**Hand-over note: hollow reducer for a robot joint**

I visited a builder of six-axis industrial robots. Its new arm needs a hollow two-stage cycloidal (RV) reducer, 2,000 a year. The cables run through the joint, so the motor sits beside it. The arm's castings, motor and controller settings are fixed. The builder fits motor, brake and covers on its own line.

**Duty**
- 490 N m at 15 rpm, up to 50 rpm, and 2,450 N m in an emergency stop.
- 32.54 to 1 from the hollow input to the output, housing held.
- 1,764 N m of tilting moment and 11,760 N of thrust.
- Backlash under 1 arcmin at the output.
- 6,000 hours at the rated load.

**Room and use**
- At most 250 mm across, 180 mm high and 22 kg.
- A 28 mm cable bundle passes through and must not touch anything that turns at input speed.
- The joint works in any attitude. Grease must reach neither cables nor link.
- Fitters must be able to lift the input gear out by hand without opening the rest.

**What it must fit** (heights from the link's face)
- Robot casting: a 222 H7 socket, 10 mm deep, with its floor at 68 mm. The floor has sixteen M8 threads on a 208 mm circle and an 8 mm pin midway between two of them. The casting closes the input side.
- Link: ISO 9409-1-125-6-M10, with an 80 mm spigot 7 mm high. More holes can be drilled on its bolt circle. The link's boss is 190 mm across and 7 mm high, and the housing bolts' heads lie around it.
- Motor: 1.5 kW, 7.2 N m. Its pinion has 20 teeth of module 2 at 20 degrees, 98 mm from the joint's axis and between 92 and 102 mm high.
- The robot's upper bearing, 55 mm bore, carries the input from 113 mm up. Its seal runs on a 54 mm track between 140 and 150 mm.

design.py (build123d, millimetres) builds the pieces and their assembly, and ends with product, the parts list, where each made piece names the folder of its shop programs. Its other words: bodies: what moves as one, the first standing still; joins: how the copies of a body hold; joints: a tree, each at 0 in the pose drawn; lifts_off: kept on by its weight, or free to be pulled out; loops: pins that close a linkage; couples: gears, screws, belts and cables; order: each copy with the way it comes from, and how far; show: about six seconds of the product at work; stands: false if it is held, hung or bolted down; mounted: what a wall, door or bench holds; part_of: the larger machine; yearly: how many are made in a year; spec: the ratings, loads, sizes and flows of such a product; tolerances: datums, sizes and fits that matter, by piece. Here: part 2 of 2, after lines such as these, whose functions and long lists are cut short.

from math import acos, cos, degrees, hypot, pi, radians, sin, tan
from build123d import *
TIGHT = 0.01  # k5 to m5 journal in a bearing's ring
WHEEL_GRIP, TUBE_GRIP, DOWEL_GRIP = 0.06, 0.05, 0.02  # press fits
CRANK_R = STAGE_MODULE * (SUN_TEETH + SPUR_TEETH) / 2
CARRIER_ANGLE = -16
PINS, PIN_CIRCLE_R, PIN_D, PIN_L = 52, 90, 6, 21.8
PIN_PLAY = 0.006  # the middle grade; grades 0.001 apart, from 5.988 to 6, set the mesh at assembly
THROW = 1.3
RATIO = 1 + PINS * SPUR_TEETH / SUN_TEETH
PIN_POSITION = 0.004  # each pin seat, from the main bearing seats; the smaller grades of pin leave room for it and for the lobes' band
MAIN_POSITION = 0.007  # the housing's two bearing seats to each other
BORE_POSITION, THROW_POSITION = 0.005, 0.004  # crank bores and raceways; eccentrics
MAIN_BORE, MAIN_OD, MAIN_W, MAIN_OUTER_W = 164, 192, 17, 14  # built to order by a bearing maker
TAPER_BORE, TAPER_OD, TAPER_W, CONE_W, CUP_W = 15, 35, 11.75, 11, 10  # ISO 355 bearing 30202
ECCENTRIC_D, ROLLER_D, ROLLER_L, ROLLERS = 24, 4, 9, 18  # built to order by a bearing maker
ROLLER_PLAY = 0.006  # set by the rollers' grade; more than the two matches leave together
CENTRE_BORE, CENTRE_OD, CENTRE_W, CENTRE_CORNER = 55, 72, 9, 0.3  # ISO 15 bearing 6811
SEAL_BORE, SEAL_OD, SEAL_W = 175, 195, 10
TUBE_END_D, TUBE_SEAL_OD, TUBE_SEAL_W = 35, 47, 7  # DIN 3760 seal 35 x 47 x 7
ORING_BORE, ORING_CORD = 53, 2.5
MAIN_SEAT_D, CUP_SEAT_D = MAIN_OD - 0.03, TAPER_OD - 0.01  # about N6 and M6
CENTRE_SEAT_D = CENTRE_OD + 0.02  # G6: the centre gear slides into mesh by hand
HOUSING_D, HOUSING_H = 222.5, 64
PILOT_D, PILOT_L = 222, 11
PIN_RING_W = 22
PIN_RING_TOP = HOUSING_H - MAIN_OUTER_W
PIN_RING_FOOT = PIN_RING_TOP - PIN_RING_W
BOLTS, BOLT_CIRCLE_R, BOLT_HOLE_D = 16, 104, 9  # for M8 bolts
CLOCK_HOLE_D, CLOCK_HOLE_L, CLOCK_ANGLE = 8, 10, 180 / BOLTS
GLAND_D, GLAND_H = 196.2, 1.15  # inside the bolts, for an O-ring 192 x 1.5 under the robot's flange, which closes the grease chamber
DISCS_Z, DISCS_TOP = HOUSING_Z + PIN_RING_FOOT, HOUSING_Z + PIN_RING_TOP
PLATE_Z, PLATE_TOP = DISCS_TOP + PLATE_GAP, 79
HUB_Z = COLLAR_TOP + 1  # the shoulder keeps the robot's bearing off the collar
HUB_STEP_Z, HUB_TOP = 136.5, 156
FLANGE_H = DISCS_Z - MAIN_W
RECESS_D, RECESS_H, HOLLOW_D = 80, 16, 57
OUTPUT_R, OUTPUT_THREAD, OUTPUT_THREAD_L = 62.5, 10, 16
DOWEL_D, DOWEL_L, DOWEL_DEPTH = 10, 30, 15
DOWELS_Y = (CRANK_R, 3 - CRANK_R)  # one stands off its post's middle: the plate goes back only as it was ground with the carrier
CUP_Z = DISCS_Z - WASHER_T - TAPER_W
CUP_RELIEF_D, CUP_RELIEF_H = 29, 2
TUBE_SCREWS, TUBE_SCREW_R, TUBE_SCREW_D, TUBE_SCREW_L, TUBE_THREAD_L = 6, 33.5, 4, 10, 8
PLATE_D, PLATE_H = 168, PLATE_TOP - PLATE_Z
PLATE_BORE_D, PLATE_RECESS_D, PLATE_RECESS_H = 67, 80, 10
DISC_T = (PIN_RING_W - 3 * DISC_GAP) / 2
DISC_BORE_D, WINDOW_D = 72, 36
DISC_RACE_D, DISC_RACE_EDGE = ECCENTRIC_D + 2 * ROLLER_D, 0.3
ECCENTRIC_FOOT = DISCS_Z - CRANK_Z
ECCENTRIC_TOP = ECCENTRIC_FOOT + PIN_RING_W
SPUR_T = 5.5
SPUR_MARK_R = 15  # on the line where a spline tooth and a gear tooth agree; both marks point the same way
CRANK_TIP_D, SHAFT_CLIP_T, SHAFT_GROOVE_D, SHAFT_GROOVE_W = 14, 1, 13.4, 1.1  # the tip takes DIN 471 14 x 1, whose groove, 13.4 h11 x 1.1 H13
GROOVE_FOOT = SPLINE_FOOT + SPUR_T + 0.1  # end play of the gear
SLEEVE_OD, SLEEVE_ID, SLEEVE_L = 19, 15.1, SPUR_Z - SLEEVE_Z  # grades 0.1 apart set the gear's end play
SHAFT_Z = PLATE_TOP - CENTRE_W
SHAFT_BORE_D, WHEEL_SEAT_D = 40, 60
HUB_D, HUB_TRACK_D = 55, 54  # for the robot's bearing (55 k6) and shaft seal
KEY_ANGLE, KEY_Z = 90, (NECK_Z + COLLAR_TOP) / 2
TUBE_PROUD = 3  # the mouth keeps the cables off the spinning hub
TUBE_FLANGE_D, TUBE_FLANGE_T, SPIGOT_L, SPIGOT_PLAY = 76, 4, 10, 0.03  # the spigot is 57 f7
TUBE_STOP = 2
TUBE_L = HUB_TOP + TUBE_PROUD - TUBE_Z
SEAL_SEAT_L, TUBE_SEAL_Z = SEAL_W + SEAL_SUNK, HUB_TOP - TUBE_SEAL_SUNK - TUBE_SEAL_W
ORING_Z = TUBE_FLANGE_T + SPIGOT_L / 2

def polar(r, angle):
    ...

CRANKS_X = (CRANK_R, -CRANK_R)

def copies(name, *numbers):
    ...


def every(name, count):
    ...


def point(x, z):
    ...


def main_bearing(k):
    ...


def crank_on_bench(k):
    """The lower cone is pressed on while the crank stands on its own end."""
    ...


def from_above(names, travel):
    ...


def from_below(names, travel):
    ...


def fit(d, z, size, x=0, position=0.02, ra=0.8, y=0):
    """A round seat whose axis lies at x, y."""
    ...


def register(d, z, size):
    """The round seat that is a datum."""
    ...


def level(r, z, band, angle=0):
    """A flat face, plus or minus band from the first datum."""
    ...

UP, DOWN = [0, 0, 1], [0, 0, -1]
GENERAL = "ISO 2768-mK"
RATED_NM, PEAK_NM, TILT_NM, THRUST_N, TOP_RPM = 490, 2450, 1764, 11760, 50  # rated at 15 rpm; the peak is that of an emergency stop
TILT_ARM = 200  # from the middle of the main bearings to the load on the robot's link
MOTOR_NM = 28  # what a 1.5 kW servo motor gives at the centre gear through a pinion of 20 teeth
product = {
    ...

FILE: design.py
    # Discs and cranks come as matched pairs. Pins, roller sets, main shim, preload rings and sleeves are picked by grade, after measuring, at their steps.
    "order": [
        {"put": ["Output carrier-1"]},
        from_above(main_bearing(1), 45),
        from_above(copies("Crank bearing cup", 1, 2), 20),
        from_above(every("Dowel", 2), 20),
        from_above(["Pin housing-1"], 70),
        crank_on_bench(1),
        crank_on_bench(2),
        {"group": "discs", "steps": [  # the discs go over the rollers by hand, in view; the upper cones are pressed on with the cranks' feet on an anvil
            {"put": ["Cycloid disc-1"]}, from_below(["@crank 1"], 65), from_below(["@crank 2"], 65),
            from_above(copies("Roller set", 3, 4), 50), from_above(["Cycloid disc-2"], 50),
            from_above(copies("Thrust washer", 3, 4), 40), from_above(copies("Crank bearing cone", 3, 4), 40)]},
        from_above(["@discs"], 55),
        from_above(every("Ring pin", PINS), 45),
        {"group": "plate", "steps": [{"put": ["Carrier plate-1"]}, from_below(["Main shim-1"], 20), from_below(main_bearing(2), 20)]},
        from_above(["@plate"], 40),
        from_above(every("Carrier screw", 4), 45),
        from_above(copies("Crank bearing cup", 3, 4), 40),
        from_above(every("Preload ring", 2), 30),
        from_above(every("Bore circlip", 2), 20),
        from_above(every("Gear sleeve", 2), 30),
        from_above(every("Spur gear", 2), 12),
        from_above(every("Shaft circlip", 2), 6),
        from_below(["Output seal-1"], 20),
        {"group": "centre gear", "steps": [
            {"put": ["Centre gear shaft-1"]},
            {"put": ["Key-1"], "from": [*polar(1, CARRIER_ANGLE + KEY_ANGLE), 0], "travel": 10},
            from_above(["Large wheel-1"], 70),
            from_below(["Centre bearing inner ring-1", "Centre bearing outer ring-1"], 12)]},
        from_above(["@centre gear"], 25),
        {"group": "tube", "steps": [{"put": ["Tube flange-1"]}, from_above(["O-ring-1"], 10), from_above(["Cable tube-1"], 15)]},
        from_below(["@tube"], 160),
        from_below(every("Tube screw", TUBE_SCREWS), 25),
        from_above(["Tube seal-1"], 10),
    ],
    "show": [
        {"move": {"input": 180}, "seconds": 1.5},
        {"move": {"input": 90 * (RATIO - 1)}, "seconds": 3, "steady": True},
        {"move": {"input": 60 * (RATIO - 1)}, "seconds": 1.5},
    ],
    # The discs keep 0.3 +-0.08 of end play between the main bearings, the pins 0.2 +-0.07, and the spur gears 0.1 to 0.2 under their circlips.
    "tolerances": {
        "together": [["Output carrier", "Carrier plate"]],  # dowelled and screwed together, then crank bores and bearing seats are ground in line
        "Pin housing": {"general": GENERAL, "datums": [[*polar(MAIN_OD / 2 - 2, 180 / PINS), PIN_RING_TOP], [MAIN_SEAT_D / 2, 0, PIN_RING_TOP + 5]], "features": [
            fit(PILOT_D, HOUSING_H - 5, "h7"), register(MAIN_SEAT_D, PIN_RING_TOP + 5, "JS6"), fit(MAIN_SEAT_D, PIN_RING_FOOT - 5, "JS6", position=MAIN_POSITION),
            fit(PIN_D, PIN_RING_FOOT + 5, "H5", PIN_CIRCLE_R, PIN_POSITION, 0.4), level(MAIN_OD / 2 - 2, PIN_RING_FOOT, 0.02, 180 / PINS),
            fit(SEAL_OD, SEAL_W / 2, "H8", position=0.05, ra=1.6), fit(GLAND_D, HOUSING_H - GLAND_H / 2, "H9", position=0.1, ra=1.6),
            level(GLAND_D / 2 - 1, HOUSING_H - GLAND_H, 0.05), level(BOLT_CIRCLE_R, HOUSING_H, 0.02, -CLOCK_ANGLE)]},
        "Ring pin": {"general": GENERAL, "datums": [[1, 0, 0]], "features": [
            {"at": [(PIN_D - PIN_PLAY) / 2, 0, PIN_L / 2], "size": [-PIN_PLAY, PIN_PLAY], "ra": 0.1}, level(1, PIN_L, 0.05)]},  # sorted: all pins of a unit are of one grade
        "Output carrier": {"general": GENERAL, "datums": [[0, RECESS_D / 2 + 5, 0], [(MAIN_BORE + TIGHT) / 2, 0, FLANGE_H + 5]], "features": [
            fit(RECESS_D, 5, "H7", position=0.03), fit(SEAL_BORE, 5, "h8", ra=0.4), register(MAIN_BORE + TIGHT, FLANGE_H + 5, "js6"),
            fit(HOLLOW_D, RECESS_H + 5, "H8", position=0.03), level(RECESS_D / 2 - 2, RECESS_H, 0.02, 30), level(MAIN_BORE / 2 + 2, FLANGE_H, 0.02),
            *[fit(CUP_SEAT_D, CUP_Z + 5, "JS6", x, BORE_POSITION) for x in CRANKS_X], *[level(x + CUP_RELIEF_D / 2 + 1, CUP_Z, 0.05) for x in CRANKS_X],
            *[fit(DOWEL_D - DOWEL_GRIP, PLATE_Z - 5, "H6", 0, BORE_POSITION, y=y) for y in DOWELS_Y]]},
        "Carrier plate": {"general": GENERAL, "datums": [[0, PLATE_RECESS_D / 2 + 5, 0], [(MAIN_BORE + TIGHT) / 2, 0, 5]], "features": [
            register(MAIN_BORE + TIGHT, 5, "js6"), fit(CENTRE_SEAT_D, PLATE_H - 5, "JS6", position=0.01),
            *[fit(CUP_SEAT_D, 5, "JS6", x, BORE_POSITION) for x in CRANKS_X], *[fit(DOWEL_D, 5, "H5", 0, BORE_POSITION, y=y) for y in DOWELS_Y]]},
        "Cycloid disc": {"general": GENERAL, "datums": [[0, DISC_BORE_D / 2 + 3, 0], [CRANK_R + DISC_RACE_D / 2, 0, 5]], "features": [
            *[fit(DISC_RACE_D, 5, "JS5", x, BORE_POSITION, 0.2) for x in CRANKS_X], level(DISC_BORE_D / 2 + 3, DISC_T, 0.01, 90)]},
        "Crankshaft": {"general": GENERAL, "datums": [[TAPER_BORE / 2 + 2, 0, ECCENTRIC_TOP], [(TAPER_BORE + TIGHT) / 2, 0, 5]], "features": [
            *[fit(TAPER_BORE + TIGHT, z, "js5", 0, THROW_POSITION, 0.4) for z in (5, ECCENTRIC_TOP + 5)],
            *[fit(ECCENTRIC_D - ROLLER_PLAY, z, "js5", x, THROW_POSITION, 0.2) for x, z in ((THROW, ECCENTRIC_FOOT + 5), (-THROW, ECCENTRIC_TOP - 5))],
            level(TAPER_BORE / 2 + 2, ECCENTRIC_FOOT, 0.02), level((CRANK_TIP_D + SHAFT_GROOVE_D) / 4, GROOVE_FOOT + SHAFT_GROOVE_W, 0.05),
            {"at": [SHAFT_GROOVE_D / 2, 0, GROOVE_FOOT + SHAFT_GROOVE_W / 2], "size": "h11"}]},
        "Spur gear": {"general": GENERAL, "datums": [[0, SPUR_MARK_R, 0]], "features": [level(SPUR_MARK_R, SPUR_T, 0.02, 90)]},
        "Gear sleeve": {"general": GENERAL, "datums": [[SLEEVE_OD / 2 - 1, 0, 0]], "features": [level(SLEEVE_OD / 2 - 1, SLEEVE_L, 0.05)]},
        "Centre gear shaft": {"general": GENERAL, "datums": [[WHEEL_SEAT_D / 2 - 1, 0, CENTRE_W], [(CENTRE_BORE + TIGHT) / 2, 0, 5]], "features": [
            fit(CENTRE_BORE + TIGHT, 5, "js5"), fit(WHEEL_SEAT_D + WHEEL_GRIP, KEY_Z - SHAFT_Z, "js5"), fit(HUB_D + TIGHT, HUB_Z - SHAFT_Z + 5, "js6", position=0.01),
            fit(HUB_TRACK_D, HUB_STEP_Z - SHAFT_Z + 5, "h8", ra=0.4), fit(TUBE_SEAL_OD, TUBE_SEAL_Z - SHAFT_Z + 4, "H8", ra=1.6)]},
        "Large wheel": {"general": GENERAL, "datums": [[0, WHEEL_SEAT_D / 2 + 5, 0], [-WHEEL_SEAT_D / 2, 0, 5]], "features": [
            {"at": [-WHEEL_SEAT_D / 2, 0, 5], "size": "JS5", "ra": 0.8}]},
        "Cable tube": {"general": GENERAL, "features": [fit(TUBE_END_D + TUBE_GRIP, 5, "js5"), fit(TUBE_END_D, TUBE_L - 8, "h8", ra=0.4)]},
        "Tube flange": {"general": GENERAL, "datums": [[*polar(TUBE_SCREW_R, 30), TUBE_FLANGE_T], [(HOLLOW_D - SPIGOT_PLAY) / 2, 0, TUBE_FLANGE_T + 1.5]], "features": [
            fit(TUBE_END_D, TUBE_STOP + 5, "JS6"), register(HOLLOW_D - SPIGOT_PLAY, TUBE_FLANGE_T + 1.5, "h7"), fit(ORING_BORE, ORING_Z, "h9", position=0.05, ra=1.6)]},
    },
    "spec": {
        "size": [HOUSING_D, HOUSING_D, HUB_TOP + TUBE_PROUD],
        "grams": 17700,
        "rpm": TOP_RPM * RATIO,
        "mates": [["Output carrier-1", f"PCD {2 * OUTPUT_R:g}"], ["Pin housing-1", f"PCD {2 * BOLT_CIRCLE_R}"]],
        "work": [{"drive": "input", "by": "motor", "out": "output", "travel": 360 / (RATIO - 1), "newtons": 1000 * RATED_NM, "rated": 1000 * MOTOR_NM}],
        "loads": [
            {"joint": "output", "newton_metres": PEAK_NM},
            {"on": "Output carrier-1", "newtons": THRUST_N, "way": DOWN, "at": point(0, 0)},
            {"on": "Output carrier-1", "newtons": 1000 * TILT_NM / TILT_ARM, "way": [1, 0, 0], "at": point(0, DISCS_Z + PIN_RING_W / 2 - TILT_ARM)},
        ],
    },
}
